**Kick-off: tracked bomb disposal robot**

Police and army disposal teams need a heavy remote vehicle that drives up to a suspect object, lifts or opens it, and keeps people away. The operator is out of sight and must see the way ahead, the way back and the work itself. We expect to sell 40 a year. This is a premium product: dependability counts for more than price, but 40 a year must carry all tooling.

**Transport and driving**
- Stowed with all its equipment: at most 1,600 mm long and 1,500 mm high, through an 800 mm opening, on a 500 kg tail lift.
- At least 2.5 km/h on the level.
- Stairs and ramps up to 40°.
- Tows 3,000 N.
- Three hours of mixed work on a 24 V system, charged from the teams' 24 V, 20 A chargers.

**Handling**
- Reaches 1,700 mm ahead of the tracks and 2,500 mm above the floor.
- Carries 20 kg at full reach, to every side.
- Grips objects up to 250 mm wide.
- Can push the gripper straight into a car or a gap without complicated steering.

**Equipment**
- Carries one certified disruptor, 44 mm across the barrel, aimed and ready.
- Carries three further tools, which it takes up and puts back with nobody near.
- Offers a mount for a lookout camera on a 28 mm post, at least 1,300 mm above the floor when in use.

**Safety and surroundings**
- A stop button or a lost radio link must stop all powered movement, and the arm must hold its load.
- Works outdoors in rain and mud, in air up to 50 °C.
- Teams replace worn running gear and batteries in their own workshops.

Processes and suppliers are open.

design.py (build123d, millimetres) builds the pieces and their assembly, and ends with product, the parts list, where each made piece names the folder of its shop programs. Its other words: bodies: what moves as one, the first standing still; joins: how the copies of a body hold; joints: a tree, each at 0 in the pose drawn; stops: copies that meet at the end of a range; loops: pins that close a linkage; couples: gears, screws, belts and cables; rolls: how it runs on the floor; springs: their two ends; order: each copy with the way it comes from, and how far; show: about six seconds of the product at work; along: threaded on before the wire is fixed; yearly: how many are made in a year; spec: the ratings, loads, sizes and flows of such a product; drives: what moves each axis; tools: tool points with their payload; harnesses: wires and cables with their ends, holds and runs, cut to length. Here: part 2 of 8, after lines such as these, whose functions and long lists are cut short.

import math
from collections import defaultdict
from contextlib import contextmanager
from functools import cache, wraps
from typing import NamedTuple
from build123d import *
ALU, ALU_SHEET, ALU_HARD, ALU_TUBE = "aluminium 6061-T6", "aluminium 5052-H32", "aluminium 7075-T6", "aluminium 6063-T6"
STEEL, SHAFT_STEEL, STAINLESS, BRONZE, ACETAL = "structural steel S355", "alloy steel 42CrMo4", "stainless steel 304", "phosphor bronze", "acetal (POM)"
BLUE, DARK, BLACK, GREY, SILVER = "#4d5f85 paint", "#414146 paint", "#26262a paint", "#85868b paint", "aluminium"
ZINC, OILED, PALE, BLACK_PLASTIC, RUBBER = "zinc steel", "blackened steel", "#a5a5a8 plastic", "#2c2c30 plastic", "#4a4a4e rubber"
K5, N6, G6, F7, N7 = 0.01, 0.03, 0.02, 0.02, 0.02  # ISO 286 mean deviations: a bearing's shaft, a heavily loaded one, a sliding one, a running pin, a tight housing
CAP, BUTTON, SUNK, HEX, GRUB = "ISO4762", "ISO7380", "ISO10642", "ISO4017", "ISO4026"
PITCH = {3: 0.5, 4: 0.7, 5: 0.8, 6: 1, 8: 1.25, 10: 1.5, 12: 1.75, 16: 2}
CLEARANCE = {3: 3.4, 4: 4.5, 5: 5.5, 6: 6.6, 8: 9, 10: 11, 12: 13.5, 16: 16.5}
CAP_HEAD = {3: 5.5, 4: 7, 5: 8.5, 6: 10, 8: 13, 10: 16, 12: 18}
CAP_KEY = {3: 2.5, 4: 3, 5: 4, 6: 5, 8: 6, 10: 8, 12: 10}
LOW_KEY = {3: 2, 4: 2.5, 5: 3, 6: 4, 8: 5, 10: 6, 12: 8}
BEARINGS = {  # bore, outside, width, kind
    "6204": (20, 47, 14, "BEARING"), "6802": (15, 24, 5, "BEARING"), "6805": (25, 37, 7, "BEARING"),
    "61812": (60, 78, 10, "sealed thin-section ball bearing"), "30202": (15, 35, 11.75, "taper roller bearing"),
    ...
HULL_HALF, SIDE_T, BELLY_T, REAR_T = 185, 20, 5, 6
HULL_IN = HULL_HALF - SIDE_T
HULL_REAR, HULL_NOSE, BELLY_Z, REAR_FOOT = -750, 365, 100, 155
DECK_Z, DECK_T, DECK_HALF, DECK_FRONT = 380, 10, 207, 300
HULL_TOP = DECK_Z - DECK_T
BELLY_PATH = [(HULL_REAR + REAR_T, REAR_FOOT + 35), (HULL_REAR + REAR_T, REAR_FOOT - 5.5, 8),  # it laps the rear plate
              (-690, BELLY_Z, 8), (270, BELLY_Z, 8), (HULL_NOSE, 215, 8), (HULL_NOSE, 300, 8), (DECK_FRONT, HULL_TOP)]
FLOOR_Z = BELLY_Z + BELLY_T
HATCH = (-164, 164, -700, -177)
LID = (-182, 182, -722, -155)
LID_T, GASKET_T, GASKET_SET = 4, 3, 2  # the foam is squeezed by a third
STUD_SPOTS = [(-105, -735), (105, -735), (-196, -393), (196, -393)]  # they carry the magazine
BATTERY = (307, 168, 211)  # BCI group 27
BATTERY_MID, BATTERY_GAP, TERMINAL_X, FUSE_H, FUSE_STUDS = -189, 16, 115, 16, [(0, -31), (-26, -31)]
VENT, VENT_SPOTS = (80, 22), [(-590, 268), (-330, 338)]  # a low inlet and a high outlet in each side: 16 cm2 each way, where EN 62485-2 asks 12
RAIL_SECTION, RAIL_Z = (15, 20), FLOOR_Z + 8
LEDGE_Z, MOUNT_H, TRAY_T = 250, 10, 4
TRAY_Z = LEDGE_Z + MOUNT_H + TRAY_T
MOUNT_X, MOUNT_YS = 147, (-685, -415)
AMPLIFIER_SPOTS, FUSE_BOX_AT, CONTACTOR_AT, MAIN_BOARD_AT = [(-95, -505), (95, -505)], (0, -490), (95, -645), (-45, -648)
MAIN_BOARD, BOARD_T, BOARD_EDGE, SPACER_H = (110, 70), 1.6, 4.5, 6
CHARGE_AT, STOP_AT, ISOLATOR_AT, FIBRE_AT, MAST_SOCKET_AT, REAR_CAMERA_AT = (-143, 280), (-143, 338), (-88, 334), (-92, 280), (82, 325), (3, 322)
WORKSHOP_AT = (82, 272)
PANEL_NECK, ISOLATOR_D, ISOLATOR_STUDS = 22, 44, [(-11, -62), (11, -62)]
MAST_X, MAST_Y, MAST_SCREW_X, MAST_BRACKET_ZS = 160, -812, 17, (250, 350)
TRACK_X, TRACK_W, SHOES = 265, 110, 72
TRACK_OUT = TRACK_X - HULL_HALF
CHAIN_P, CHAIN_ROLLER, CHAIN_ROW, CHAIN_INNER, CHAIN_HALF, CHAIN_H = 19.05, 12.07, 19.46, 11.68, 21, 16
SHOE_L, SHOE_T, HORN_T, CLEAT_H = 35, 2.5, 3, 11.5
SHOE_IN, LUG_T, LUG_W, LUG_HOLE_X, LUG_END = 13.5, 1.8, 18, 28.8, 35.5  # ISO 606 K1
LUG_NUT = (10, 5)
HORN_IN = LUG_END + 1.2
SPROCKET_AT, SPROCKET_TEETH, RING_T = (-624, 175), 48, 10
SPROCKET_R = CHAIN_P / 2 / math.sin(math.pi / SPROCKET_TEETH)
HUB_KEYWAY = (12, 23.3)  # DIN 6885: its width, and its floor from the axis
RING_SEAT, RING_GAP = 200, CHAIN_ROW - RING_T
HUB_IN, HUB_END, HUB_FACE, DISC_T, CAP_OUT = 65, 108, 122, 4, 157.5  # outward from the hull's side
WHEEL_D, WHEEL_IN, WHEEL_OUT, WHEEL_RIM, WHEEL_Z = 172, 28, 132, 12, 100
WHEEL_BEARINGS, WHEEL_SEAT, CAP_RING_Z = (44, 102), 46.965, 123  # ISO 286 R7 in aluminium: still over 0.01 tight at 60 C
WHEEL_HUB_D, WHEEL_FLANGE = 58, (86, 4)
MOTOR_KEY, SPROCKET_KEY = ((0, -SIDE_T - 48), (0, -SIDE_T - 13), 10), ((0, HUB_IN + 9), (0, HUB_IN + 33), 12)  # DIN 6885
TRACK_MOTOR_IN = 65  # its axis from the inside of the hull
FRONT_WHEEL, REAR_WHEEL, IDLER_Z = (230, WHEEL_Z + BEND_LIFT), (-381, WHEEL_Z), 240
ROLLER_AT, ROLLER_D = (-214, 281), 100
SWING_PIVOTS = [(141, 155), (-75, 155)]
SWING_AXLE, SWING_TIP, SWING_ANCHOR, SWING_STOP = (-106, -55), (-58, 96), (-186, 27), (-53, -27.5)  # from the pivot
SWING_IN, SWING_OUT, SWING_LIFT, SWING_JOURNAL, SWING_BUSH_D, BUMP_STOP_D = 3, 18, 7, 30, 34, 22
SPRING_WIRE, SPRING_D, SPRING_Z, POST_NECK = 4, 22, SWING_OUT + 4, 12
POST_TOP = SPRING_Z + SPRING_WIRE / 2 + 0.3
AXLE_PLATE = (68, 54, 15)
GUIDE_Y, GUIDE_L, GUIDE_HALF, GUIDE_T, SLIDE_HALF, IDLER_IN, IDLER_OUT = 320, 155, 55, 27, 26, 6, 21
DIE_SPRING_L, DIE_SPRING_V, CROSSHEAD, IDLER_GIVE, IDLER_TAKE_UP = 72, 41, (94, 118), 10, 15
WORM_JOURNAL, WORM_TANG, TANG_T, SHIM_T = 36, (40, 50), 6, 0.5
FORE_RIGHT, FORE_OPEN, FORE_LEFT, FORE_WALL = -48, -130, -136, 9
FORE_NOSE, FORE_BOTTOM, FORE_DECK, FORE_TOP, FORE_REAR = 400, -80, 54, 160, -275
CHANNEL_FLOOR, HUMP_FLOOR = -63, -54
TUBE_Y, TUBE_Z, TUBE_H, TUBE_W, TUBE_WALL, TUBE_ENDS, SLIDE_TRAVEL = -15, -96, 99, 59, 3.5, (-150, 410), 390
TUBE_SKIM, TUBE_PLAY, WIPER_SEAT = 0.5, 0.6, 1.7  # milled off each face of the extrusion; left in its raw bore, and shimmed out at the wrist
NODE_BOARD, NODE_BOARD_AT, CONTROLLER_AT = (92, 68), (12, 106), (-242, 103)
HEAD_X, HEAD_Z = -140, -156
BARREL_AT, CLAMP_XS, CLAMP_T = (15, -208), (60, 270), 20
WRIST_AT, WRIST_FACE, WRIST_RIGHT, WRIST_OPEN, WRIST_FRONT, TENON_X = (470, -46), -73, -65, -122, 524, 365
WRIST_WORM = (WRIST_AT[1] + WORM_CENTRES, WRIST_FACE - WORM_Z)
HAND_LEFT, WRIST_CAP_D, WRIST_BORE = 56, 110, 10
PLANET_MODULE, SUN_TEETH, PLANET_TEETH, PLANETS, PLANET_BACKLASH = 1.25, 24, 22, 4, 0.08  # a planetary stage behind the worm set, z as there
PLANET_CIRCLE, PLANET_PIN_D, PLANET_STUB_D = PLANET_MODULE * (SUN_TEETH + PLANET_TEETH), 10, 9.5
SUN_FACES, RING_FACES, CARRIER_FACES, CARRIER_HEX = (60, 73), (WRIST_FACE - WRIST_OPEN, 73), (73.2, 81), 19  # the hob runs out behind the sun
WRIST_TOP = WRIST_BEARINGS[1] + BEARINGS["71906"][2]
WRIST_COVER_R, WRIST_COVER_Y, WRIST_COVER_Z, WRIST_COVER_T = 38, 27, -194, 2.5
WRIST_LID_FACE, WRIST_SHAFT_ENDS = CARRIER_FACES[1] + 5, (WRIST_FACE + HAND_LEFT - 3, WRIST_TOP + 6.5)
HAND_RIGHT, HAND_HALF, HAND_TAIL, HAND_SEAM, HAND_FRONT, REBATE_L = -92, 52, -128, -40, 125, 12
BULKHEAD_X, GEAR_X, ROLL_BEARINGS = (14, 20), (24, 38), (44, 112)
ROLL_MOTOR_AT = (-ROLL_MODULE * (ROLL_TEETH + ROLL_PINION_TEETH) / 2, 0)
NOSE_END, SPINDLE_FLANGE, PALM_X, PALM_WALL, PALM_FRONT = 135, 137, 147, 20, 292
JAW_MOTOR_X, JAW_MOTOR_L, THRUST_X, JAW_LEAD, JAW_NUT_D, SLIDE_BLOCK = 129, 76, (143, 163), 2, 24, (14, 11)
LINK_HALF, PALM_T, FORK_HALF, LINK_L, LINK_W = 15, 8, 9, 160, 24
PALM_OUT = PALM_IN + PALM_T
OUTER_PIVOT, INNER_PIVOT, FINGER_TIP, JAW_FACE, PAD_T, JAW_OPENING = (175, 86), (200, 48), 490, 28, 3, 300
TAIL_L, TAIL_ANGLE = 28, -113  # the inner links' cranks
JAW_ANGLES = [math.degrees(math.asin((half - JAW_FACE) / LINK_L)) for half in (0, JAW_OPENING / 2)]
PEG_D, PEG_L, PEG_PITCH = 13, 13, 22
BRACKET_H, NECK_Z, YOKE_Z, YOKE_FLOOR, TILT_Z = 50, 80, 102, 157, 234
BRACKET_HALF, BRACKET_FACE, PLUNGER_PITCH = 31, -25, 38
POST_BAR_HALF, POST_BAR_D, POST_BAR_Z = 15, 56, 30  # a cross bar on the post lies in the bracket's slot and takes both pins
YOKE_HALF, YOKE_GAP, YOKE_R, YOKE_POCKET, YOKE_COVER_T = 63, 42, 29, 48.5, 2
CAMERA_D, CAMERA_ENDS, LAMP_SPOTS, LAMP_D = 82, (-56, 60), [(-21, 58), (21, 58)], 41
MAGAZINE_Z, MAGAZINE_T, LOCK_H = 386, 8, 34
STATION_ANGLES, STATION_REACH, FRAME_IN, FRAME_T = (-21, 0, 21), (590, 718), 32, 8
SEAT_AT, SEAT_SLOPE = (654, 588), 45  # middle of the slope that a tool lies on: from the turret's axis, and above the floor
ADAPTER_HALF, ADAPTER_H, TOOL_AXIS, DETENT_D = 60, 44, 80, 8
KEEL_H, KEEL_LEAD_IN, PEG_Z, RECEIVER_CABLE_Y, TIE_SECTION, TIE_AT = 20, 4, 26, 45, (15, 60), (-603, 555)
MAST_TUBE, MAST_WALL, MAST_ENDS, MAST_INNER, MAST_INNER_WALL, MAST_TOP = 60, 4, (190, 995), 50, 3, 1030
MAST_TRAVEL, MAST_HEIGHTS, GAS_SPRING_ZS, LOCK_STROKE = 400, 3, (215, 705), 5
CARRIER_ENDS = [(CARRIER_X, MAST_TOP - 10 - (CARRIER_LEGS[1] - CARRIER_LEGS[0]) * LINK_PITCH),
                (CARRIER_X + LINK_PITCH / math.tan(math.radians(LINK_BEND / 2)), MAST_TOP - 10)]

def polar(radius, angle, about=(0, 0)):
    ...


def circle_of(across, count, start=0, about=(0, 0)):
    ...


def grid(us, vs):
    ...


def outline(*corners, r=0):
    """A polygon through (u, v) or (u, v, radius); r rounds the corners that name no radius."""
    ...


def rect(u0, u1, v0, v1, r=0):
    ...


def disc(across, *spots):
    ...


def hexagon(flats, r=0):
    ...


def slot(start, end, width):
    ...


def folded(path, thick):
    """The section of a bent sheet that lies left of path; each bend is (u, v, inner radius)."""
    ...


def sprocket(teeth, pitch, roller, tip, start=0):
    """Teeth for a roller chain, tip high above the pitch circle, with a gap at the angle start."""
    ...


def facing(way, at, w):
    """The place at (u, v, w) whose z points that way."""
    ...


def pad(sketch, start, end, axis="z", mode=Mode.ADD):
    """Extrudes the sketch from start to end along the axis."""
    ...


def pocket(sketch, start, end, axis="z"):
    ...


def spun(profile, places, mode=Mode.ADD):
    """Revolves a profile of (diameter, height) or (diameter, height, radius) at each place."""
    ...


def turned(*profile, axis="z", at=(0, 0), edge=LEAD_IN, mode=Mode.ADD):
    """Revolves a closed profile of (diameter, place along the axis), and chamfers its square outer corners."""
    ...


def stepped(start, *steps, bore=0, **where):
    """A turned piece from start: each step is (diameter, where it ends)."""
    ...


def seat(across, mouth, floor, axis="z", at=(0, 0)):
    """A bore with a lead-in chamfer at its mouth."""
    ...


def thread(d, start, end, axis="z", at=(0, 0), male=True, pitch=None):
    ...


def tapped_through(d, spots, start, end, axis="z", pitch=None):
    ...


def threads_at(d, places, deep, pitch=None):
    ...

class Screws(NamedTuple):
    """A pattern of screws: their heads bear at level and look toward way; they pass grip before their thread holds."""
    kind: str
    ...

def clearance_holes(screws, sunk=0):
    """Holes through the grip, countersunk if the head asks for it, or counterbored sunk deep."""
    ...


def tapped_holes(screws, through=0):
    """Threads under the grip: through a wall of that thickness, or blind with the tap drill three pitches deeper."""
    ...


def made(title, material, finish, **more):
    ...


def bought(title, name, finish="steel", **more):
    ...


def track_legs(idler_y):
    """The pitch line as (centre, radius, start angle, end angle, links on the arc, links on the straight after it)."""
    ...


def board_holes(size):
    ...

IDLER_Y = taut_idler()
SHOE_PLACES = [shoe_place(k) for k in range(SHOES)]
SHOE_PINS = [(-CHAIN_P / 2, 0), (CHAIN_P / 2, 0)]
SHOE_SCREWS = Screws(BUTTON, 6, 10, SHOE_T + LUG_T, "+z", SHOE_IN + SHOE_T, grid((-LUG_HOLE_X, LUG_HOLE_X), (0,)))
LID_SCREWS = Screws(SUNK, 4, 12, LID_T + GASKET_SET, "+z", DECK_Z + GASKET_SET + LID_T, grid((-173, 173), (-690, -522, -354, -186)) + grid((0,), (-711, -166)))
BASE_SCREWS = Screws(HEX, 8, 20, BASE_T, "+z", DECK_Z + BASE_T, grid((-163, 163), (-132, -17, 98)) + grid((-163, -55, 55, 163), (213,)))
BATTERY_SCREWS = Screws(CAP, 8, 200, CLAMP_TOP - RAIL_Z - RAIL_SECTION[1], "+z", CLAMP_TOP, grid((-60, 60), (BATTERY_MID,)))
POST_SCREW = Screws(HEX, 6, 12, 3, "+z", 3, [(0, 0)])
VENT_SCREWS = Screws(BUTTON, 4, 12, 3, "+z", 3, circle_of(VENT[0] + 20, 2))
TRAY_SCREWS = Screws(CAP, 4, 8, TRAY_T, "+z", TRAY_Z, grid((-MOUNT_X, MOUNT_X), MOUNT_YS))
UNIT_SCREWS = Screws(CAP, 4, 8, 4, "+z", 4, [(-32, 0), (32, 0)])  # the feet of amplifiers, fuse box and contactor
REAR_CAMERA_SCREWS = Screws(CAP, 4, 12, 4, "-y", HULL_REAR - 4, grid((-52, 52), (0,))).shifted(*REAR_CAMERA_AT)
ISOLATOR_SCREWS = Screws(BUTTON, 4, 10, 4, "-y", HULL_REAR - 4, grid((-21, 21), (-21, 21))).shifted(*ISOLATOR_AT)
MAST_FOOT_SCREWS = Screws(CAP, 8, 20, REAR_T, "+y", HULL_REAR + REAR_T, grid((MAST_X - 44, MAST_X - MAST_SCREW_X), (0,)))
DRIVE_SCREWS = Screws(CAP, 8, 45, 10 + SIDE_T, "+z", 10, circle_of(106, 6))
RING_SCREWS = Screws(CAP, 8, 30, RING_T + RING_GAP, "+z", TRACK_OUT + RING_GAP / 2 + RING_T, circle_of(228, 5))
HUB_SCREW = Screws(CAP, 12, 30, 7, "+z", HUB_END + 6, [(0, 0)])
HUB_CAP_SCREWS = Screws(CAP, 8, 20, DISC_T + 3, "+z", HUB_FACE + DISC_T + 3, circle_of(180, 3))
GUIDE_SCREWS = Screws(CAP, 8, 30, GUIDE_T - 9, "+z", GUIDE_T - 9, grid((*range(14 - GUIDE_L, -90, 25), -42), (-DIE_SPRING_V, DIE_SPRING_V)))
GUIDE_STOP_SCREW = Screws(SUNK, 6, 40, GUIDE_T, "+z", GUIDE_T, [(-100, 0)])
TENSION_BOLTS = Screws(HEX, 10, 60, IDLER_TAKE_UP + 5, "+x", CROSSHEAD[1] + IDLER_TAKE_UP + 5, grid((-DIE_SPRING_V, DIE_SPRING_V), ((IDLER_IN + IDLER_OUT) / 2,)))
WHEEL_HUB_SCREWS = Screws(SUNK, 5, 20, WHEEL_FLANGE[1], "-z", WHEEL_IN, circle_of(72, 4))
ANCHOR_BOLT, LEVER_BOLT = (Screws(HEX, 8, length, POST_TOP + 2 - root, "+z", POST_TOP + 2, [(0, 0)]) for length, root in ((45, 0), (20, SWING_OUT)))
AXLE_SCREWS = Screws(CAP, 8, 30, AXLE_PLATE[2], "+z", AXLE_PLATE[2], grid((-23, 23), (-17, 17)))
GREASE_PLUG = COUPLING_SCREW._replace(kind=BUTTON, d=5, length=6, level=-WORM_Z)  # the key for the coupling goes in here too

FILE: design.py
CONTROLLER_SCREWS = UNIT_SCREWS._replace(way="-z", level=CHANNEL_FLOOR - UNIT_SCREWS.grip, spots=[spot[::-1] for spot in UNIT_SCREWS.spots]).shifted(*CONTROLLER_AT)
HEAD_SCREWS = Screws(CAP, 6, 16, 8, "+y", FORE_TOP + 8, grid((HEAD_X - 42, HEAD_X + 42), (-114, -68)))
CLAMP_SCREWS = Screws(SUNK, 6, 20, FORE_OPEN - FORE_LEFT, "+z", FORE_OPEN, grid((0,), (BARREL_AT[0] - 22, BARREL_AT[0] + 22)))
TENON_SCREWS = Screws(SUNK, 5, 16, TUBE_WALL, "-z", TUBE_Z - TUBE_W / 2, grid((TENON_X + 9, TENON_X + 22, TENON_X + 35), (-50,)))
TENON_FLOOR_SCREWS = Screws(SUNK, 5, 16, TUBE_WALL, "-y", TUBE_Y - TUBE_H / 2, grid((TENON_X + 8, TENON_X + 21, TENON_X + 35), (TUBE_Z, TUBE_Z + 16)))
TENON_RIGHT_SCREWS = Screws(SUNK, 5, 16, TUBE_WALL + TUBE_PLAY, "+z", TUBE_Z + TUBE_W / 2, grid((TENON_X + 35,), (-32, -12)))
WRIST_MOTOR_SCREWS = Screws(CAP, 4, 16, 6, "-x", TENON_X - 6, grid((-17.5, 17.5), (-17.5, 17.5))).shifted(*WRIST_WORM)
WRIST_PLUG = GREASE_PLUG._replace(way="+y", level=TUBE_Y + TUBE_H / 2 + TUBE_SKIM, spots=[(WRIST_AT[0] - sum(WORM_TANG) / 2, WRIST_WORM[1])])
WORM_CAP_SCREWS = Screws(SUNK, 4, 16, 5, "+x", WRIST_FRONT + 5, circle_of(43, 4, 45, WRIST_WORM))
WRIST_LID_SCREWS = Screws(CAP, 5, 45, 31, "+z", RING_FACES[0] + 31, circle_of(99, 4, 45))
WRIST_DOWEL_D, WRIST_DOWEL_L, WRIST_DOWEL_SPOTS, PLANET_SPOTS = 5, 40, circle_of(99, 2), circle_of(PLANET_CIRCLE, PLANETS)
WRIST_SENSOR_SCREWS = Screws(CAP, 3, 8, 4, "+z", WRIST_TOP + 4, circle_of(56, 2))
WRIST_COVER_SCREWS = Screws(CAP, 3, 8, 3, "+z", WRIST_LID_FACE + 3, [polar(49, angle) for angle in (200, 290)])
WRIST_COVER_FOOT_SCREW = Screws(CAP, 3, 8, 3, "-z", WRIST_OPEN - 3, [(WRIST_AT[0] - 6, WRIST_COVER_Y)])
HAND_SCREWS = Screws(SUNK, 8, 20, 8, "+y", HAND_LEFT + 8, circle_of(56, 6))

TAIL_PIN = polar(TAIL_L, TAIL_ANGLE, INNER_PIVOT)
JAW_STROKE = [round(polar(TAIL_L, TAIL_ANGLE + angle, INNER_PIVOT)[0] - TAIL_PIN[0], 2) for angle in JAW_ANGLES]
CROSSHEAD_X = (TAIL_PIN[0] - 16, TAIL_PIN[0] + 16)
HAND_COVER_SCREWS = [Screws(BUTTON, 4, 8, 3, way, side * HAND_HALF, grid((HAND_SEAM - REBATE_L / 2,), (-33, 25))) for way, side in (("+z", 1), ("-z", -1))]
BULKHEAD_SCREWS = Screws(CAP, 4, 16, 6, "-x", BULKHEAD_X[0], grid((-38, 36), (-35, 35)))
ROLL_MOTOR_SCREWS = Screws(SUNK, 3, 12, 6, "+x", BULKHEAD_X[1], circle_of(29, 4, 45, ROLL_MOTOR_AT))
SLIP_RING_SCREWS = Screws(CAP, 3, 8, 3, "-x", BULKHEAD_X[0] - 3, circle_of(34, 2, 90))
ROLL_GEAR_SCREWS = Screws(CAP, 4, 25, 17, "-x", GEAR_X[0] + 4.5, circle_of(52, 6))
NOSE_RING_SCREWS = Screws(SUNK, 4, 16, 4, "+x", HAND_FRONT + 4, [polar(46, angle) for angle in (60, 120, 240, 300)])
JAW_MOTOR_SCREWS = Screws(CAP, 3, 16, 10, "+x", JAW_MOTOR_X + 10, circle_of(25, 4, 45))
PALM_SCREWS = Screws(CAP, 6, 20, 11, "+x", PALM_X + 11, grid((-17, 17), (-32, 32)))
PALM_LID_SCREWS = Screws(SUNK, 6, 20, PALM_T, "+z", PALM_OUT, grid((PALM_X + 8,), (-34, 34)) + grid((PALM_FRONT - 18,), (-10, 10)))
GRIPPER_CAMERA_SCREWS = Screws(CAP, 5, 45, 38, "+z", PALM_OUT + 38, grid((205, 250), (0,)))
HEAD_FRAME = Plane((HEAD_X, FORE_TOP, HEAD_Z), x_dir=(0, 0, 1), z_dir=(0, 1, 0)).location
CAMERA_FRAME = Plane((0, 0, TILT_Z), x_dir=(-1, 0, 0), z_dir=(0, 0, -1)).location
PLUNGER_SPOTS = circle_of(PLUNGER_PITCH, 2, 0, (0, (POST_BAR_Z + BRACKET_H) / 2))
HEAD_PLUNGERS = [facing("-x", spot, BRACKET_FACE) * Rot(0, 0, 90) for spot in PLUNGER_SPOTS]
NECK_SCREWS = Screws(SUNK, 4, 16, 6, "-z", YOKE_Z - 6, grid((-56, 56), (-22, 22)))
HEAD_MOTOR_SCREWS = Screws(CAP, 3, 16, 10.5, "+z", 10.5, [(-15.5, 15.5), (15.5, -15.5)])
YOKE_COVER_SCREWS = Screws(BUTTON, 3, 8, YOKE_COVER_T, "+x", YOKE_HALF + YOKE_COVER_T, grid((-25, 25), (YOKE_Z + 25, TILT_Z - 30)))
YOKE_CAP_SCREWS = Screws(SUNK, 3, 6, YOKE_COVER_T, "+z", YOKE_FLOOR, circle_of(37, 4, 45))
BEZEL_SCREWS = Screws(SUNK, 3, 8, 4, "+z", CAMERA_ENDS[1] + 4, circle_of(71, 2))
ZOOM_SCREWS = BEZEL_SCREWS._replace(spots=circle_of(50, 2, 45))

SEAT = Pos(0, -SEAT_AT[0], SEAT_AT[1]) * Rot(SEAT_SLOPE, 0, 0)  # y up the slope, z square to it
FRAME_XS = (-FRAME_IN - FRAME_T / 2, FRAME_IN + FRAME_T / 2)
FRAME_SCREWS = Screws(SUNK, 4, 20, MAGAZINE_T, "-z", MAGAZINE_Z, grid(FRAME_XS, range(13 - STATION_REACH[1], -STATION_REACH[0], 34)))
TIE_SCREWS = [Screws(BUTTON, 6, 20, FRAME_T, way, side * (FRAME_IN + FRAME_T), circle_of(40, 2, 90, TIE_AT)) for way, side in (("-x", -1), ("+x", 1))]
LOCK_SCREWS = Screws(SUNK, 4, 16, MAGAZINE_T, "-z", MAGAZINE_Z, [(8, -13), (8, 13)])
TOOL_SCREWS = Screws(CAP, 8, 45, 34, "-z", ADAPTER_H - 34, grid((0,), (-35, 35)))
PEG_STUDS = [Screws(CAP, 8, 14, 0, way, side * (FRAME_IN + FRAME_T), grid((13, 13 + PEG_PITCH), (PEG_Z,))) for way, side in (("-x", -1), ("+x", 1))]
PINCH_SCREW = Screws(CAP, 6, 55, 45, "+y", BARREL_AT[0] + 42, [(0, BARREL_AT[1] - 30)])
SIGHT_SCREWS = Screws(CAP, 5, 16, 6, "+y", BARREL_AT[0] + 48, grid((CLAMP_XS[0],), (BARREL_AT[1] + 42, BARREL_AT[1] + 58)))
GUARD_SCREWS = Screws(BUTTON, 4, 8, 3, "-z", BARREL_AT[1] - 43, grid(CLAMP_XS, (BARREL_AT[0] + 30,)))
MAST_SCREWS = Screws(CAP, 8, 20, MAST_WALL, "-y", MAST_Y + MAST_TUBE / 2 - MAST_WALL, grid((MAST_X - MAST_SCREW_X, MAST_X + MAST_SCREW_X), MAST_BRACKET_ZS))
MAST_HEAD_SCREW = Screws(BUTTON, 5, 10, 3, "-x", MAST_X - MAST_INNER / 2, [(MAST_Y, MAST_ENDS[1] + 8)])
MAST_LOCK = facing("-x", (MAST_Y, 830), MAST_X - MAST_TUBE / 2 - 4)
MAST_HEAD_LOCK = facing("-x", (MAST_Y, MAST_TOP - 12), MAST_X - 24)
MAST_PLUG = facing("-y", (MAST_X, MAST_TOP - 10), MAST_Y - MAST_TUBE / 2) * Rot(0, 0, 90)
MAST_CHAIN_SCREWS = [Screws(CAP, 4, 8, 4, "-y", MAST_Y - MAST_TUBE / 2 - 4, circle_of(29, 2, 0, end)) for end in CARRIER_ENDS]
GAS_SPRING_SCREW = Screws(BUTTON, 8, 60, MAST_TUBE - MAST_WALL, "+x", MAST_X + MAST_TUBE / 2, [(MAST_Y, GAS_SPRING_ZS[0])])


# ---------------------------------------------------------------- Standard parts

@cache
def make_screw(kind, d, length):
    shank = [(d, 0.5 - length), (d - 1, -length), (0, -length)]
    with BuildPart() as screw:
        if kind == CAP:
            turned((0, d), (CAP_HEAD[d] - 0.2 * d, d), (CAP_HEAD[d], 0.9 * d), (CAP_HEAD[d], 0), (d, 0), *shank, edge=0)
            pocket(hexagon(CAP_KEY[d]), d, 0.45 * d)
        elif kind == BUTTON:
            head = 1.9 * d if d < 6 else 1.75 * d
            turned((0, 0.55 * d), (0.9 * d, 0.55 * d), (head, 0.13 * d), (head, 0), (d, 0), *shank, edge=0)
            pocket(hexagon(LOW_KEY[d]), d, 0.15 * d)
        elif kind == SUNK:
            turned((0, 0), (2.24 * d, 0), (d, -0.62 * d), *shank, edge=0)
            pocket(hexagon(LOW_KEY[d]), 0, -0.44 * d)
        elif kind == GRUB:
            turned((0, 0), (d, 0), *shank, edge=0)
            pocket(hexagon(d / 2), 0, -d / 2)
        else:
            turned((0, 0), (d, 0), *shank, edge=0)
            pad(hexagon(CAP_HEAD[d]), 0, 0.65 * d)
    return screw.part


def raceway(across, width):
    return [(across, width / 2 - 1), (across + 2, width / 2), (across, width / 2 + 1)]


def retaining_clip(groove, across, thick):
    with BuildPart() as clip:
        stepped(0, (across, thick), bore=groove, edge=0)
        pocket(rect(0, across, -1.5, 1.5), 0, thick)
    return clip.part


def hexagon_nut(d, pitch, flats, start, end):
    with BuildPart() as nut:
        pad(hexagon(flats), start, end)
        tapped_through(d, [(0, 0)], start, end, pitch=pitch)
    return nut.part


@bought("Panel nut M22", "panel nut M22 x 1.5", material="brass")
def make_large_panel_nut():
    return hexagon_nut(22, 1.5, 25, 0, -5)


@bought("Panel nut M16", "panel nut M16 x 1", material="brass")
def make_middle_panel_nut():
    return hexagon_nut(16, 1, 19, 0, -3)


@bought("Panel nut M12", "panel nut M12 x 1", material="brass")
def make_small_panel_nut():
    return hexagon_nut(12, 1, 15, 0, -3)


def dowel(d, length):
    with BuildPart() as pin:
        stepped(0, (d, length), edge=d / 10)
    return pin.part


def lip_seal(bore, outside, start, end):
    with BuildPart() as seal:
        stepped(start, (outside, end), bore=bore)
    return seal.part


@cache
def make_inner_ring(size):
    bore, outside, width, _ = BEARINGS[size]
    race = bore + 0.32 * (outside - bore)
    with BuildPart() as ring:
        turned((bore + 0.6, 0), (race, 0), *raceway(race, width), (race, width), (bore + 0.6, width), (bore, width - 0.3), (bore, 0.3), edge=0)
    return ring.part


@cache
def make_outer_ring(size):
    bore, outside, width, _ = BEARINGS[size]
    race = bore + 0.32 * (outside - bore) + 0.1
    with BuildPart() as ring:
        turned((race, 0), (outside - 0.6, 0), (outside, 0.3), (outside, width - 0.3), (outside - 0.6, width), (race, width),
               *raceway(race, width)[::-1], edge=0)
    return ring.part


# ---------------------------------------------------------------- Hull

@made("Hull side", ALU_SHEET, BLUE)
def make_hull_side():
    keel, lug = BELLY_Z - 30, AXLE_PLATE[0] / 2 + 2
    chine, chin, *nose = [p[:2] for p in BELLY_PATH[2:]]
    with BuildPart() as side:
        pad(outline((HULL_REAR, HULL_TOP, 0), (HULL_REAR, REAR_FOOT, 0), chine, (REAR_WHEEL[0] - 2 * lug, BELLY_Z), (REAR_WHEEL[0] - lug, keel),
                    (REAR_WHEEL[0] + lug, keel), (REAR_WHEEL[0] + 2 * lug, BELLY_Z), (FRONT_WHEEL[0] - 2 * lug, BELLY_Z), (FRONT_WHEEL[0] - lug, keel),
                    (chin[0] - 6, keel), *nose[:2], (*nose[2], 0), r=13), -SIDE_T, 0)
        pocket(disc(80.4, SPROCKET_AT), -SIDE_T, 0)
        clearance_holes(DRIVE_SCREWS.shifted(*SPROCKET_AT))
        tapped_through(16, SWING_PIVOTS, 0, -SIDE_T)
        for d, (u, v) in ((8, SWING_ANCHOR), (12, SWING_STOP)):
            tapped_through(d, [(y + u, z + v) for y, z in SWING_PIVOTS], 0, -SIDE_T)
        for spot in (FRONT_WHEEL, REAR_WHEEL, ROLLER_AT):
            tapped_holes(AXLE_SCREWS.shifted(*spot), SIDE_T)
        for screws in (GUIDE_SCREWS, GUIDE_STOP_SCREW):
            tapped_holes(screws.shifted(GUIDE_Y, IDLER_Z), SIDE_T)
        for spot in VENT_SPOTS:
            pocket(slot(*circle_of(VENT[0] - VENT[1], 2, 0, spot), VENT[1]), -SIDE_T, 0)
            tapped_holes(VENT_SCREWS.shifted(*spot), SIDE_T)
    return side.part


@bought("Hull vent", "hooded vent with gasket and stainless gauze, 8 cm2 free, IP44", BLUE, grams=30)
def make_hull_vent():  # its mouth looks down
    long, high = VENT[0] / 2, VENT[1] / 2
    with BuildPart() as vent:
        pad(rect(-long - 16, long + 16, -high - 6, high + 6, r=5), 0, VENT_SCREWS.grip)
        pad(outline((-high - 6, 0), (high + 2, 0), (high + 2, 17, 10), (-high - 6, 17)), -long - 2, long + 2, "x")
        pocket(outline((-high, 0), (high, 0), (high, 15, 8), (-high - 6, 15), (-high - 6, 3), (-high, 3)), -long, long, "x")
        clearance_holes(VENT_SCREWS)
    return vent.part


@made("Hull belly", ALU_SHEET, BLUE)
def make_hull_belly():
    with BuildPart() as belly:
        pad(folded(BELLY_PATH, BELLY_T), -HULL_IN, HULL_IN, "x")
    return belly.part


@made("Rear plate", ALU_SHEET, BLUE)
def make_rear_plate():
    faces = (HULL_REAR, HULL_REAR + REAR_T, "y")
    with BuildPart() as plate:
        pad(rect(-HULL_IN, HULL_IN, REAR_FOOT, HULL_TOP), *faces)
        pocket(disc(PANEL_NECK + 0.3, CHARGE_AT, STOP_AT, FIBRE_AT, MAST_SOCKET_AT, WORKSHOP_AT), *faces)  # IEC 60947-5-1
        pocket(disc(ISOLATOR_D + 0.5, ISOLATOR_AT), *faces)
        tapped_holes(ISOLATOR_SCREWS, REAR_T)
        pocket(disc(20, REAR_CAMERA_AT), *faces)
        tapped_holes(REAR_CAMERA_SCREWS, REAR_T)
        for z in MAST_BRACKET_ZS:
            clearance_holes(MAST_FOOT_SCREWS.shifted(v=z))
    return plate.part


@made("Deck", ALU_SHEET, BLUE)
def make_deck():
    rear, corner = HULL_REAR - 6, 22
    with BuildPart() as deck:
        pad(outline((corner - DECK_HALF, rear), (DECK_HALF - corner, rear), (DECK_HALF, rear + corner), (DECK_HALF, DECK_FRONT + 3, 15),
                    (-DECK_HALF, DECK_FRONT + 3, 15), (-DECK_HALF, rear + corner), r=4), HULL_TOP, DECK_Z)
        pocket(rect(*HATCH, r=4), HULL_TOP, DECK_Z)
        pocket(rect(-149, 149, -110, 198, r=20), HULL_TOP, DECK_Z)  # under the turret base
        tapped_holes(LID_SCREWS, DECK_T)
        tapped_holes(BASE_SCREWS, DECK_T)
        tapped_through(8, STUD_SPOTS, DECK_Z, HULL_TOP)
    return deck.part


@made("Tow eye", ALU_SHEET, BLUE)
def make_tow_eye():
    half, reach, thick = 45, 72, 12
    with BuildPart() as eye:
        pad(outline((-half, 0), (half, 0), (half, 8), (0, reach, 24), (-half, 8)), 0, thick)
        pocket(disc(22, (0, 29)), 0, thick)
    return eye.part


@made("Tray ledge", ALU_SHEET, BLUE)
def make_tray_ledge():
    half = (MOUNT_YS[1] - MOUNT_YS[0]) / 2
    with BuildPart() as ledge:
        pad(rect(-10, HULL_IN - MOUNT_X, -half - 10, half + 10), -8, 0)
        tapped_through(4, grid((0,), (-half, half)), 0, -8)
    return ledge.part


@made("Battery rail", STEEL, ZINC)
def make_battery_rail():  # it comes out from under its lugs, and the front battery then slides back to the hatch
    half, (wide, high) = HATCH[1] - 1, RAIL_SECTION
    with BuildPart() as rail:
        pad(rect(-half, half, BATTERY_MID - wide / 2, BATTERY_MID + wide / 2), RAIL_Z, RAIL_Z + high)
        tapped_holes(BATTERY_SCREWS, high)
    return rail.part


@made("Rail lug", ALU_SHEET, BLUE)
def make_rail_lug():
    with BuildPart() as lug:
        pad(rect(-20, 20, 0, 25, r=2), -5, 5, "x")
    return lug.part


@made("Battery frame", ALU_SHEET, BLUE)
def make_battery_frame():
    half, reach = BATTERY[0] / 2 + 0.5, BATTERY[1] + BATTERY_GAP / 2 + 0.5
    with BuildPart() as frame:
        pad(rect(-half - 8, half + 8, BATTERY_MID - reach - 10, BATTERY_MID + reach + 10, r=8), FLOOR_Z, RAIL_Z)
        pocket(rect(-half, half, BATTERY_MID - reach, BATTERY_MID + reach, r=4), FLOOR_Z, RAIL_Z)
    return frame.part


@made("Battery clamp", ALU_SHEET, SILVER)
def make_battery_clamp():
    with BuildPart() as clamp:
        pad(rect(-80, 80, BATTERY_MID - 35, BATTERY_MID + 35, r=6), BATTERY_SCREWS.level - 6, BATTERY_SCREWS.level)
        clearance_holes(BATTERY_SCREWS)
    return clamp.part


@made("Deck lid", ALU_SHEET, BLUE)
def make_deck_lid():
    with BuildPart() as lid:
        pad(rect(*LID, r=12), DECK_Z + GASKET_SET, LID_SCREWS.level)
        clearance_holes(LID_SCREWS)
    return lid.part


@made("Lid gasket", "foam", RUBBER)
def make_lid_gasket():  # closed-cell EPDM
    with BuildPart() as gasket:
        pad(rect(*LID, r=12), DECK_Z, DECK_Z + GASKET_T)
        pocket(rect(*HATCH, r=4), DECK_Z, DECK_Z + GASKET_T)
        pocket(disc(8, *LID_SCREWS.spots), DECK_Z, DECK_Z + GASKET_T)
    return gasket.part


@bought("Gasket spacer", "spacer washer 4.3 x 8 x 2", material="stainless steel 304")
def make_gasket_spacer():  # it sets the squeeze
    with BuildPart() as spacer:
        stepped(DECK_Z, (8, DECK_Z + GASKET_SET), bore=4.3, edge=0)
    return spacer.part


@made("Electronics tray", ALU_SHEET, SILVER)
def make_electronics_tray():
    with BuildPart() as tray:
        pad(rect(-156, 156, MOUNT_YS[0] - 10, MOUNT_YS[1] + 10, r=6), TRAY_Z - TRAY_T, TRAY_Z)
        clearance_holes(TRAY_SCREWS)
        for spot in (*AMPLIFIER_SPOTS, FUSE_BOX_AT, CONTACTOR_AT):
            tapped_holes(UNIT_SCREWS.shifted(*spot, TRAY_Z), TRAY_T)
        tapped_through(3, [(MAIN_BOARD_AT[0] + u, MAIN_BOARD_AT[1] + v) for u, v in board_holes(MAIN_BOARD)], TRAY_Z, TRAY_Z - TRAY_T)
    return tray.part


def bare_board(size):
    with BuildPart() as board:
        pad(rect(-size[0] / 2, size[0] / 2, -size[1] / 2, size[1] / 2), 0, BOARD_T)
        pocket(disc(3.2, *board_holes(size)), 0, BOARD_T)
    return board.part


@made("Main board", "FR4", "green plastic")
def make_main_board():  # drawn bare, like all boards; the tilt sensor is soldered on it
    return bare_board(MAIN_BOARD)


@bought("Board spacer", "hexagon spacer M3 x 6, male-female", "brass", material="brass")
def make_board_spacer():
    with BuildPart() as spacer:
        pad(hexagon(5.5), 0, SPACER_H)
        pad(disc(3), -4, 0)
        thread(3, 0, -4)
        tapped_through(3, [(0, 0)], SPACER_H, 1)
    return spacer.part


@bought("Rubber mount", "rubber bobbin 15 x 10, M4 male-female", RUBBER, grams=5)
def make_rubber_mount():
    with BuildPart() as mount:
        stepped(-8, (4, 0), (15, MOUNT_H), edge=0)
        thread(4, 0, -8)
        tapped_through(4, [(0, 0)], MOUNT_H, 4)
    return mount.part


@bought("Battery", "sealed lead-gel battery 12 V 90 Ah, group 27, M6 terminals", "#6c6e72 plastic", grams=28500)
def make_battery():
    length, width, height = BATTERY
    with BuildPart() as battery:
        pad(rect(-length / 2, length / 2, -width / 2, width / 2, r=8), 0, height)
        pad(disc(18, (-TERMINAL_X, 0), (TERMINAL_X, 0)), height, height + 5)
        tapped_holes(POST_SCREW._replace(level=height + 5 + POST_SCREW.grip, spots=[(-TERMINAL_X, 0), (TERMINAL_X, 0)]))
    return battery.part


@bought("Main fuse", "twin battery terminal fuse holder M6 with fuses 58 V 150 A and 30 A, M8 studs", BLACK_PLASTIC, grams=140)
def make_main_fuse():
    with BuildPart() as fuse:
        pad(rect(FUSE_STUDS[1][0] - 11, 11, -42, 10, r=3), 0, POST_SCREW.level)
        for x, y in FUSE_STUDS:
            pad(rect(x - 11, x + 11, y - 11, y + 11, r=3), 0, FUSE_H)
            stepped(FUSE_H - 1, (8, FUSE_H + 13), at=(x, y))
            thread(8, FUSE_H, FUSE_H + 13, at=(x, y))
        clearance_holes(POST_SCREW)
    return fuse.part


@bought("Terminal nut", "ISO4032 M8")
def make_terminal_nut():
    return hexagon_nut(8, PITCH[8], 13, 0, 6.8)


def footed_unit(length, height):
    """A case on a mounting foot."""
    with BuildPart() as unit:
        pad(rect(-38, 38, -length / 2, length / 2, r=3), 0, 4)
        pad(rect(-26, 26, -length / 2, length / 2, r=3), 4, height)
        clearance_holes(UNIT_SCREWS)
    return unit.part


@bought("Track amplifier", "four-quadrant DC motor controller 24 V, 80 A, 120 A peak, CAN, with brake output and encoder input", BLACK, grams=450)
def make_track_amplifier():
    return footed_unit(110, 38)


@bought("Fuse box", "fuse box 32 V with minus bar and CAN hub: 2 x 70 A, 60 A, 10 A, 5 A, 2 A", BLACK_PLASTIC, grams=300)
def make_fuse_box():
    return footed_unit(110, 34)


@bought("Contactor", "DC contactor 24 V 200 A, coil 0.3 A, with two 30 A fused taps on its live stud", BLACK_PLASTIC, grams=400)
def make_contactor():
    return footed_unit(56, 48)


def panel_part(*front):
    """A part with an M22 x 1.5 neck; front: its steps outside the panel."""
    stepped(-24, (19, -15), (PANEL_NECK, 0), *front)
    thread(PANEL_NECK, 0, -15, pitch=1.5)


@bought("Charging socket", "charging socket 24 V 20 A with screw cap, M22", SILVER, grams=90)
def make_charging_socket():
    with BuildPart() as socket:
        panel_part((40, 3), (30, 12), (36, 26))
    return socket.part


@bought("Workshop socket", "feed socket 24 V 30 A with screw cap, keyed apart from the charging socket, M22", SILVER, grams=90)
def make_workshop_socket():  # a workshop battery feeds the drives here when the robot's own are flat or worn out
    with BuildPart() as socket:
        panel_part((36, 3), (28, 12), (34, 26))
    return socket.part


@bought("Panel socket", "sealed circular socket with cap, M22", SILVER, grams=45)
def make_panel_socket():
    with BuildPart() as socket:
        panel_part((30, 3), (20, 9), (25, 20))
    return socket.part


@bought("Stop button", "emergency stop button, latching, 1 NC, 24 V 6 A, M22", "#b0302a plastic", grams=50)
def make_stop_button():
    with BuildPart() as button:
        panel_part((30, 8), (18, 16), (36, 28))
    return button.part


@bought("Isolator", "flange-mounted battery isolator switch 24 V 200 A, with M8 terminals", GREY, grams=220)
def make_isolator():
    with BuildPart() as isolator:
        pad(rect(-26, 26, -26, 26, r=4), 0, ISOLATOR_SCREWS.grip)
        stepped(-30, (ISOLATOR_D, 1), (28, 20))
        pad(rect(-18, 18, -4, 4, r=3), 20, 32)
        pad(rect(-20, 20, -8, 0), ISOLATOR_STUDS[0][1] - 10, -30)
        tapped_through(8, ISOLATOR_STUDS, 0, -8, "y")
        pocket(disc(CLEARANCE[4], *ISOLATOR_SCREWS.shifted(-ISOLATOR_AT[0], -ISOLATOR_AT[1]).spots), 0, ISOLATOR_SCREWS.grip)
    return isolator.part

@bought("Rear camera", "rear drive camera with lamp and guard ribs, 24 V 5 W, IP67", GREY, grams=350)
def make_rear_camera():
    with BuildPart() as camera:
        pad(rect(-58, 58, -42, 42, r=4), 0, 4)
        pad(rect(-20, 20, -38, 38, r=5), 4, 30)
        for side in (-1, 1):
            pad(rect(side * 34, side * 44, -42, 42), 4, 36)
        pad(disc(24, (0, 17), (0, -17)), 30, 34)
        pad(disc(16), -14, 0)
        pocket(disc(CLEARANCE[4], (-52, 0), (52, 0)), 0, 4)
    return camera.part


# ---------------------------------------------------------------- Track drive (z outward from the hull's side)

TRACK_MOTOR = "bevel-helical gear motor 24 V DC 1300 W, 3000 rpm, 60:1, hollow shaft 35, with spring brake and encoder"


@bought("Track gearmotor", TRACK_MOTOR, GREY, grams=15500)
def make_track_gearmotor():
    with BuildPart() as motor:
        pad(rect(-62, 68, -62, 62, r=28), -SIDE_T - 110, -SIDE_T)
        stepped(68, (80, 76), (124, 208), (92, 236), axis="x", at=(0, -SIDE_T - TRACK_MOTOR_IN))
        stepped(-SIDE_T, (67.9, 4 - SIDE_T), bore=60)
        pocket(disc(52), -SIDE_T - 88, 0)
        tapped_holes(DRIVE_SCREWS)
    return motor.part


@bought("Track gearmotor output", TRACK_MOTOR, grams=750)
def make_track_gearmotor_output():
    with BuildPart() as sleeve:
        stepped(-SIDE_T - 87.9, (51.9, -SIDE_T), bore=35)
        pocket(rect(0, 20.8, -5, 5), -SIDE_T - 88, 0)
    return sleeve.part


@made("Drive housing", ALU, SILVER)
def make_drive_housing():
    with BuildPart() as housing:
        turned((68, -SIDE_T), (80, -SIDE_T), (80, 0), (126, 0), (126, 10), (86, 10), (86, 62), (52, 62), (52, 59), (62, 59), (62, 51), (68, 51))
        clearance_holes(DRIVE_SCREWS)
    return housing.part


@made("Drive shaft", SHAFT_STEEL, OILED)
def make_drive_shaft():
    with BuildPart() as shaft:
        stepped(-SIDE_T - 60, (35 - G6, -SIDE_T), (40 + N6, 23 - SIDE_T), (47, 32), (40 + N6, 51), (40 - G6, HUB_END - 1))
        pocket(slot(*MOTOR_KEY), 12.5, 20, "x")
        pocket(slot(*SPROCKET_KEY), 15, 20, "x")
        tapped_holes(HUB_SCREW)
    return shaft.part


@bought("Motor key", "parallel key DIN 6885 A 10 x 8 x 45", material="steel C45")
def make_motor_key():
    with BuildPart() as key:
        pad(slot(*MOTOR_KEY), 12.5, 20.5, "x")
    return key.part


@bought("Sprocket key", "parallel key DIN 6885 A 12 x 8 x 36", material="steel C45")
def make_sprocket_key():
    with BuildPart() as key:
        pad(slot(*SPROCKET_KEY), 15, 23, "x")
    return key.part


@made("Seal sleeve", SHAFT_STEEL, "steel")
def make_seal_sleeve():  # the hub screw clamps the hub against the outer bearing through it
    with BuildPart() as sleeve:
        stepped(51, (48, HUB_IN), bore=40.05)
    return sleeve.part


@bought("Shaft seal", "lip seal 48 x 62 x 7", RUBBER, material="rubber NBR")
def make_shaft_seal():
    return lip_seal(48, 62, 52, 59)


@made("Sprocket hub", ALU_HARD, SILVER)
def make_sprocket_hub():
    near, far = TRACK_OUT - RING_GAP / 2, TRACK_OUT + RING_GAP / 2
    with BuildPart() as hub:
        turned((40, HUB_IN), (RING_SEAT, HUB_IN), (RING_SEAT, near), (248, near), (248, far), (RING_SEAT, far), (RING_SEAT, HUB_FACE),
               (160, HUB_FACE), (160, HUB_END), (40, HUB_END))
        pocket(rect(0, HUB_KEYWAY[1], -HUB_KEYWAY[0] / 2, HUB_KEYWAY[0] / 2), HUB_IN, HUB_END)
        clearance_holes(RING_SCREWS)
        tapped_holes(HUB_CAP_SCREWS)
    return hub.part


def sprocket_ring(start):
    pad(sprocket(SPROCKET_TEETH, CHAIN_P, CHAIN_ROLLER, 4.5), start, start + RING_T)
    pocket(disc(RING_SEAT + 0.4), start, start + RING_T)


@made("Inner sprocket ring", STEEL, ZINC)
def make_inner_sprocket_ring():
    with BuildPart() as ring:
        sprocket_ring(TRACK_OUT - RING_GAP / 2 - RING_T)
        tapped_holes(RING_SCREWS, RING_T)
    return ring.part


@made("Outer sprocket ring", STEEL, ZINC)
def make_outer_sprocket_ring():
    with BuildPart() as ring:
        sprocket_ring(TRACK_OUT + RING_GAP / 2)
        clearance_holes(RING_SCREWS)
    return ring.part


@made("Hub washer", STEEL, ZINC)
def make_hub_washer():
    with BuildPart() as washer:
        pad(disc(58), HUB_END, HUB_SCREW.level)
        clearance_holes(HUB_SCREW)
    return washer.part


@made("Sprocket disc", ALU_SHEET, GREY)
def make_sprocket_disc():
    with BuildPart() as guard:
        pad(disc(304), HUB_FACE, HUB_FACE + DISC_T)
        pocket(disc(140), HUB_FACE, HUB_FACE + DISC_T)
        clearance_holes(HUB_CAP_SCREWS)
    return guard.part


@made("Hub cap", ALU, SILVER)
def make_hub_cap():
    foot = HUB_FACE + DISC_T
    with BuildPart() as cap:
        turned((136, foot), (208, foot), (208, foot + 6), (202, foot + 9), (152, foot + 9), (152, CAP_OUT - 5), (142, CAP_OUT), (0, CAP_OUT),
               (0, CAP_OUT - 7), (136, CAP_OUT - 7))
        clearance_holes(HUB_CAP_SCREWS, 6)
        pocket(disc(6, *circle_of(72, 12)), CAP_OUT, CAP_OUT - 2)
    return cap.part


# ---------------------------------------------------------------- Wheels and suspension

def bearing_seats():
    """The bore for two 6204, from the cap inward."""
    inner, outer = WHEEL_BEARINGS[0] + 14, WHEEL_BEARINGS[1]
    return [(WHEEL_SEAT, WHEEL_OUT - 3), (WHEEL_SEAT, outer), (40, outer), (40, inner), (WHEEL_SEAT, inner), (WHEEL_SEAT, WHEEL_IN)]


def spool(across, core, cap, bore):
    """Two rims that run on the shoes, and between them a tread for the chain."""
    tread, near, far = across - 2 * SHOE_IN - CHAIN_H, TRACK_OUT - CHAIN_HALF, TRACK_OUT + CHAIN_HALF
    turned((across, WHEEL_IN), (across, WHEEL_IN + WHEEL_RIM), (core, WHEEL_IN + WHEEL_RIM), (core, near), (tread, near), (tread, far),
           (core, far), (core, WHEEL_OUT - WHEEL_RIM), (across, WHEEL_OUT - WHEEL_RIM), (across, WHEEL_OUT), (cap + 1, WHEEL_OUT),
           (cap + 1, WHEEL_OUT - 3), *bore)


@made("Road wheel", ACETAL, "#85858a plastic")
def make_road_wheel():
    recess, floor = WHEEL_FLANGE[0] + 1, WHEEL_IN + WHEEL_FLANGE[1]
    with BuildPart() as wheel:
        spool(WHEEL_D, 124, 84, [(WHEEL_HUB_D, WHEEL_OUT - 3), (WHEEL_HUB_D, floor), (recess, floor), (recess, WHEEL_IN)])
        tapped_holes(WHEEL_HUB_SCREWS)
    return wheel.part


@made("Wheel hub", ALU, SILVER)
def make_wheel_hub():  # its straight knurl stands 0.5 over the wheel's bore, which outgrows it by 0.2 at 60 C; the flange is screwed on
    flange, neck = WHEEL_FLANGE[0], WHEEL_IN + WHEEL_FLANGE[1]
    with BuildPart() as hub:
        turned((flange, WHEEL_IN), (flange, neck), (WHEEL_HUB_D + 0.08, neck), (WHEEL_HUB_D + 0.08, WHEEL_OUT - 3), *bearing_seats())
        clearance_holes(WHEEL_HUB_SCREWS)
    return hub.part


@made("Top roller", ALU, SILVER)
def make_top_roller():
    with BuildPart() as roller:
        spool(ROLLER_D, 55, 52, bearing_seats())
    return roller.part


def wheel_cap(across):
    foot, plug, groove = WHEEL_BEARINGS[1] + 14.5, WHEEL_SEAT - 0.12, (CAP_RING_Z - 1.7, CAP_RING_Z + 1.7)
    with BuildPart() as cap:
        turned((34, foot), (plug, foot), (plug, groove[0]), (43, groove[0]), (43, groove[1]), (plug, groove[1]), (plug, WHEEL_OUT - 3),
               (across, WHEEL_OUT - 3), (across, WHEEL_OUT), (0, WHEEL_OUT), (0, foot + 7), (34, foot + 7))
    return cap.part


@made("Wheel cap", ACETAL, "#707075 plastic")
def make_wheel_cap():
    return wheel_cap(84)


@made("Roller cap", ACETAL, "#707075 plastic")
def make_roller_cap():
    return wheel_cap(52)


@bought("Cap ring", "ORING 42x2.5", RUBBER)
def make_cap_ring():  # squeezed by 22%, it seals the cap and holds it
    with BuildPart() as ring:
        Torus((42 + 2.5) / 2, 2.5 / 2)
    return ring.part


def axle(root, d, length):
    """A stub axle whose collar is screwed against the face at root."""
    clip = WHEEL_BEARINGS[1] + 14
    with BuildPart() as stub:
        stepped(root - length, (d, root - 2.5), (d - 2.6, root), (40, root + 8), (26, WHEEL_BEARINGS[0]), (20, clip), (19, clip + 1.3), (20, clip + 5))
        thread(d, root - 2.5, root - length)
        for side in (-1, 1):
            pocket(rect(side * 18, side * 22, -20, 20), root, root + 8)  # spanner flats
    return stub.part


@made("Axle plate", STEEL, ZINC)
def make_axle_plate():  # its screws lie above and below the belly's seam
    long, high, thick = AXLE_PLATE
    with BuildPart() as plate:
        pad(rect(-long / 2, long / 2, -high / 2, high / 2, r=10), 0, thick)
        tapped_through(16, [(0, 0)], thick, 0)
        clearance_holes(AXLE_SCREWS)
    return plate.part


@made("Fixed axle", SHAFT_STEEL, ZINC)
def make_fixed_axle():
    return axle(AXLE_PLATE[2], 16, AXLE_PLATE[2] - 0.5)


@made("Idler axle", SHAFT_STEEL, ZINC)
def make_idler_axle():
    return axle(IDLER_OUT, 16, IDLER_OUT - IDLER_IN - 0.5)


@made("Swing axle", SHAFT_STEEL, ZINC)
def make_swing_axle():
    return axle(SWING_OUT, 12, SWING_OUT - SWING_IN - 0.5)


@bought("Wheel clip", "retaining clip DIN 471, 20 x 1.2", OILED, flexible=True)
def make_wheel_clip():
    return retaining_clip(19, 23.7, 1.2)


@made("Swing arm", STEEL, ZINC)
def make_swing_arm():
    lifted = Vector(SWING_STOP).rotate(Axis.Z, SWING_LIFT)
    with BuildPart() as arm:
        pad(slot((0, 0), SWING_AXLE, 42), SWING_IN, SWING_OUT)
        pad(slot((0, 0), SWING_TIP, 24), SWING_IN, SWING_OUT)
        pad(slot((0, 0), SWING_STOP, 58), SWING_IN, SWING_OUT)
        seat(SWING_BUSH_D, SWING_OUT, SWING_IN)
        pocket(slot(SWING_STOP, (lifted.X, lifted.Y), BUMP_STOP_D + 0.2), SWING_IN, SWING_OUT)  # the bump stop in it ends the travel
        tapped_through(12, [SWING_AXLE], SWING_OUT, SWING_IN)
        tapped_through(8, [SWING_TIP], SWING_OUT, SWING_IN)
    return arm.part


@bought("Bump stop", "stop pin M12 with a bonded polyurethane sleeve 22 x 17, hexagon socket", RUBBER, grams=45)
def make_bump_stop():
    with BuildPart() as stop:
        stepped(2 - SIDE_T, (12, 0), (BUMP_STOP_D, SWING_OUT - 1))
        thread(12, 0, 2 - SIDE_T)
        pocket(hexagon(8), SWING_OUT, SWING_OUT - 7)
    return stop.part


@bought("Swing bush", "flanged bronze bush 30 x 34 x 18", "bronze", material="phosphor bronze")
def make_swing_bush():
    with BuildPart() as bush:
        stepped(0.1, (46, SWING_IN), (SWING_BUSH_D + 0.06, SWING_OUT), bore=SWING_JOURNAL)
    return bush.part


@made("Swing pivot", SHAFT_STEEL, ZINC)
def make_swing_pivot():
    with BuildPart() as pivot:
        stepped(-SIDE_T, (16, -2.5), (13.4, 0), (SWING_JOURNAL - 0.08, SWING_OUT + 0.1), (44, SWING_OUT + 3))
        pad(hexagon(19), SWING_OUT + 3, SWING_OUT + 9)
        thread(16, -2.5, -SIDE_T)
    return pivot.part


def spring_post(root):
    """A sleeve: the spring's eye is laid on its neck, and then shut in by washer and bolt."""
    with BuildPart() as post:
        stepped(root, (18, SPRING_Z - SPRING_WIRE / 2 - 0.1), (POST_NECK, POST_TOP), bore=8.2)
    return post.part


@made("Anchor post", SHAFT_STEEL, ZINC)
def make_anchor_post():
    return spring_post(0)


@made("Lever post", SHAFT_STEEL, ZINC)
def make_lever_post():
    return spring_post(SWING_OUT)


@bought("Post washer", "large washer ISO 7093, 8.4 x 24 x 2", ZINC, material="mild steel S235")
def make_post_washer():
    with BuildPart() as washer:
        stepped(POST_TOP, (24, ANCHOR_BOLT.level), bore=8.4, edge=0)
    return washer.part


@bought("Suspension spring", "extension spring, wire 4, 22 across, free length 141 over the eyes, 20 N/mm", ZINC, grams=145)
def make_suspension_spring():  # 515 N at the wheel at rest, 790 at the bump stop
    length, half = math.dist(SWING_ANCHOR, SWING_TIP), SPRING_WIRE / 2
    with BuildPart() as spring:
        stepped(16, (SPRING_D, length - 16), edge=0)
        pocket(disc(SPRING_D - 2 * SPRING_WIRE), 20, length - 20)
        for eye, coil in ((0, 16), (length, length - 16)):
            pad(disc(POST_NECK + 2 * SPRING_WIRE, (0, eye)), -half, half, "x")
            pad(rect(-half, half, eye, coil), -half, half, "x")
            pocket(disc(POST_NECK + 0.05, (0, eye)), -half, half, "x")
    return spring.part


@made("Idler guide", ALU, SILVER)
def make_idler_guide():
    with BuildPart() as guide:
        pad(rect(-GUIDE_L, 0, -GUIDE_HALF, GUIDE_HALF, r=3), 0, GUIDE_T)
        pocket(rect(-GUIDE_L, 0, -SLIDE_HALF - 0.2, SLIDE_HALF + 0.2), 0, IDLER_OUT + 0.2)
        clearance_holes(GUIDE_SCREWS, 9)
        clearance_holes(GUIDE_STOP_SCREW)
        pocket(disc(12, *TENSION_BOLTS.spots), 0, -32, "x")
    return guide.part


@made("Idler wear strip", ACETAL, BLACK_PLASTIC)
def make_idler_wear_strip():
    with BuildPart() as strip:
        pad(rect(-GUIDE_L, 0, -SLIDE_HALF, SLIDE_HALF, r=2), 0, IDLER_IN)
        clearance_holes(GUIDE_STOP_SCREW)
    return strip.part


@made("Idler slide", STEEL, ZINC)
def make_idler_slide():
    stop = GUIDE_STOP_SCREW.spots[0][0]
    with BuildPart() as slide:
        pad(rect(IDLER_GIVE - GUIDE_L, CROSSHEAD[1], -SLIDE_HALF, SLIDE_HALF, r=3), IDLER_IN, IDLER_OUT)
        pad(rect(*CROSSHEAD, -GUIDE_HALF, GUIDE_HALF, r=4), IDLER_IN, IDLER_OUT)
        pocket(rect(stop - IDLER_TAKE_UP - 3, stop + IDLER_GIVE + 3.05, -8, 8, r=3), IDLER_IN, IDLER_OUT)
        tapped_through(16, [(IDLER_Y - GUIDE_Y, 0)], IDLER_OUT, IDLER_IN)
        tapped_holes(TENSION_BOLTS, CROSSHEAD[1] - CROSSHEAD[0])
    return slide.part


@bought("Jam nut", "ISO4035 M10")
def make_jam_nut():
    return hexagon_nut(10, PITCH[10], 16, 0, 5)


@made("Spring rod", "stainless steel 303", "stainless steel")
def make_spring_rod():
    with BuildPart() as rod:
        stepped(-16, (11.8, DIE_SPRING_L), (23, DIE_SPRING_L + 6))
    return rod.part


@bought("Idler spring", "die spring ISO 10243 red 25 x 12.5, free length 89, 84 N/mm", "#b0302a paint", grams=135)
def make_idler_spring():
    with BuildPart() as spring:
        stepped(0, (24.4, DIE_SPRING_L), bore=12.8, edge=0)
    return spring.part


# ---------------------------------------------------------------- Track

def chain_band(offset):
    """All that lies within the pitch line of a chain that lies on its wheels, grown by offset."""
    legs, edges = track_legs(IDLER_Y), []
    radii = [SPROCKET_R + offset] + [WHEEL_D / 2 - SHOE_IN + offset] * 3
    for (centre, _, start, end, *_), radius, (ahead, *_), next_radius in zip(legs, radii, legs[1:] + legs[:1], radii[1:] + radii[:1]):
        edges.append(Edge.make_three_point_arc(*(polar(radius, a, centre) for a in (start, (start + end) / 2, end))))
        edges.append(Edge.make_line(polar(radius, end, centre), polar(next_radius, end, ahead)))
    with BuildSketch() as band:
        add(Face(Wire(edges)))
    return band.sketch


def chain_lugs():
    """The two bent plates of an outer link, with their nuts."""
    with BuildPart() as lugs:
        for side in (-1, 1):
            path = [(side * LUG_END, SHOE_IN), (side * (CHAIN_HALF - LUG_T), SHOE_IN, 1), (side * (CHAIN_HALF - LUG_T), 4)]
            pad(folded(path[::side], LUG_T), -LUG_W / 2, LUG_W / 2, "y")
        clearance_holes(SHOE_SCREWS)
        for spot in SHOE_SCREWS.spots:
            stepped(SHOE_IN - LUG_T - LUG_NUT[1], (LUG_NUT[0], SHOE_IN - LUG_T), bore=SHOE_SCREWS.d, at=spot, edge=0)
    return lugs.solids()


@bought("Track chain", "roller chain ISO 606 12B-2, 144 links, with K1 attachments and welded nuts M6 on both sides of every outer link", "#77777b paint", grams=7400)
def make_track_chain():
    rib, lugs = (CHAIN_ROW - CHAIN_INNER) / 2, chain_lugs()
    pins = [tuple((place * Pos(0, *pin)).position)[1:] for place in SHOE_PLACES for pin in SHOE_PINS]
    with BuildPart() as chain:
        for start, end in ((-CHAIN_HALF, -rib - CHAIN_INNER), (-rib, rib), (rib + CHAIN_INNER, CHAIN_HALF)):
            pad(chain_band(CHAIN_H / 2), start, end, "x")
        pocket(chain_band(-CHAIN_H / 2), -CHAIN_HALF, CHAIN_HALF, "x")
        pad(disc(CHAIN_ROLLER, *pins), -rib - CHAIN_INNER, rib + CHAIN_INNER, "x")
        add([lug.moved(place) for place in SHOE_PLACES for lug in lugs])
        threads_at(SHOE_SCREWS.d, [place * Pos(*spot, SHOE_IN - LUG_T) for place in SHOE_PLACES for spot in SHOE_SCREWS.spots], LUG_NUT[1])
    return chain.part


def shoe_casting():
    horn = outline((-14, SHOE_IN), (-5, -3), (5, -3), (14, SHOE_IN))
    with BuildPart() as casting:
        pad(rect(-TRACK_W / 2, TRACK_W / 2, -SHOE_L / 2, SHOE_L / 2), SHOE_IN, SHOE_IN + SHOE_T)
        for side in (-1, 1):
            pad(horn, side * HORN_IN, side * (HORN_IN + HORN_T), "x")
        fillet([edge for edge in casting.edges().filter_by(Axis.Y).filter_by_position(Axis.Z, SHOE_IN, SHOE_IN) if edge.length < SHOE_L - 1], 0.8)
    return casting.part


@made("Track shoe", STAINLESS, "stainless steel")
def make_track_shoe():
    with BuildPart() as shoe:
        add(shoe_casting())
        clearance_holes(SHOE_SCREWS)
    return shoe.part


@made("Cleat", "rubber NR", "#67676b rubber")
def make_cleat():
    with BuildPart() as cleat:
        with BuildSketch(Plane.XY.offset(SHOE_IN + SHOE_T)):
            Rectangle(TRACK_W - 2, 29)
        with BuildSketch(Plane.XY.offset(SHOE_IN + SHOE_T + CLEAT_H)):
            Rectangle(TRACK_W - 10, 17)
        loft()
        spun([(0, 0), (11.5, 0), (12.5, CLEAT_H), (0, CLEAT_H)], SHOE_SCREWS.places(), Mode.SUBTRACT)  # a worn shoe is changed from outside
    return cleat.part
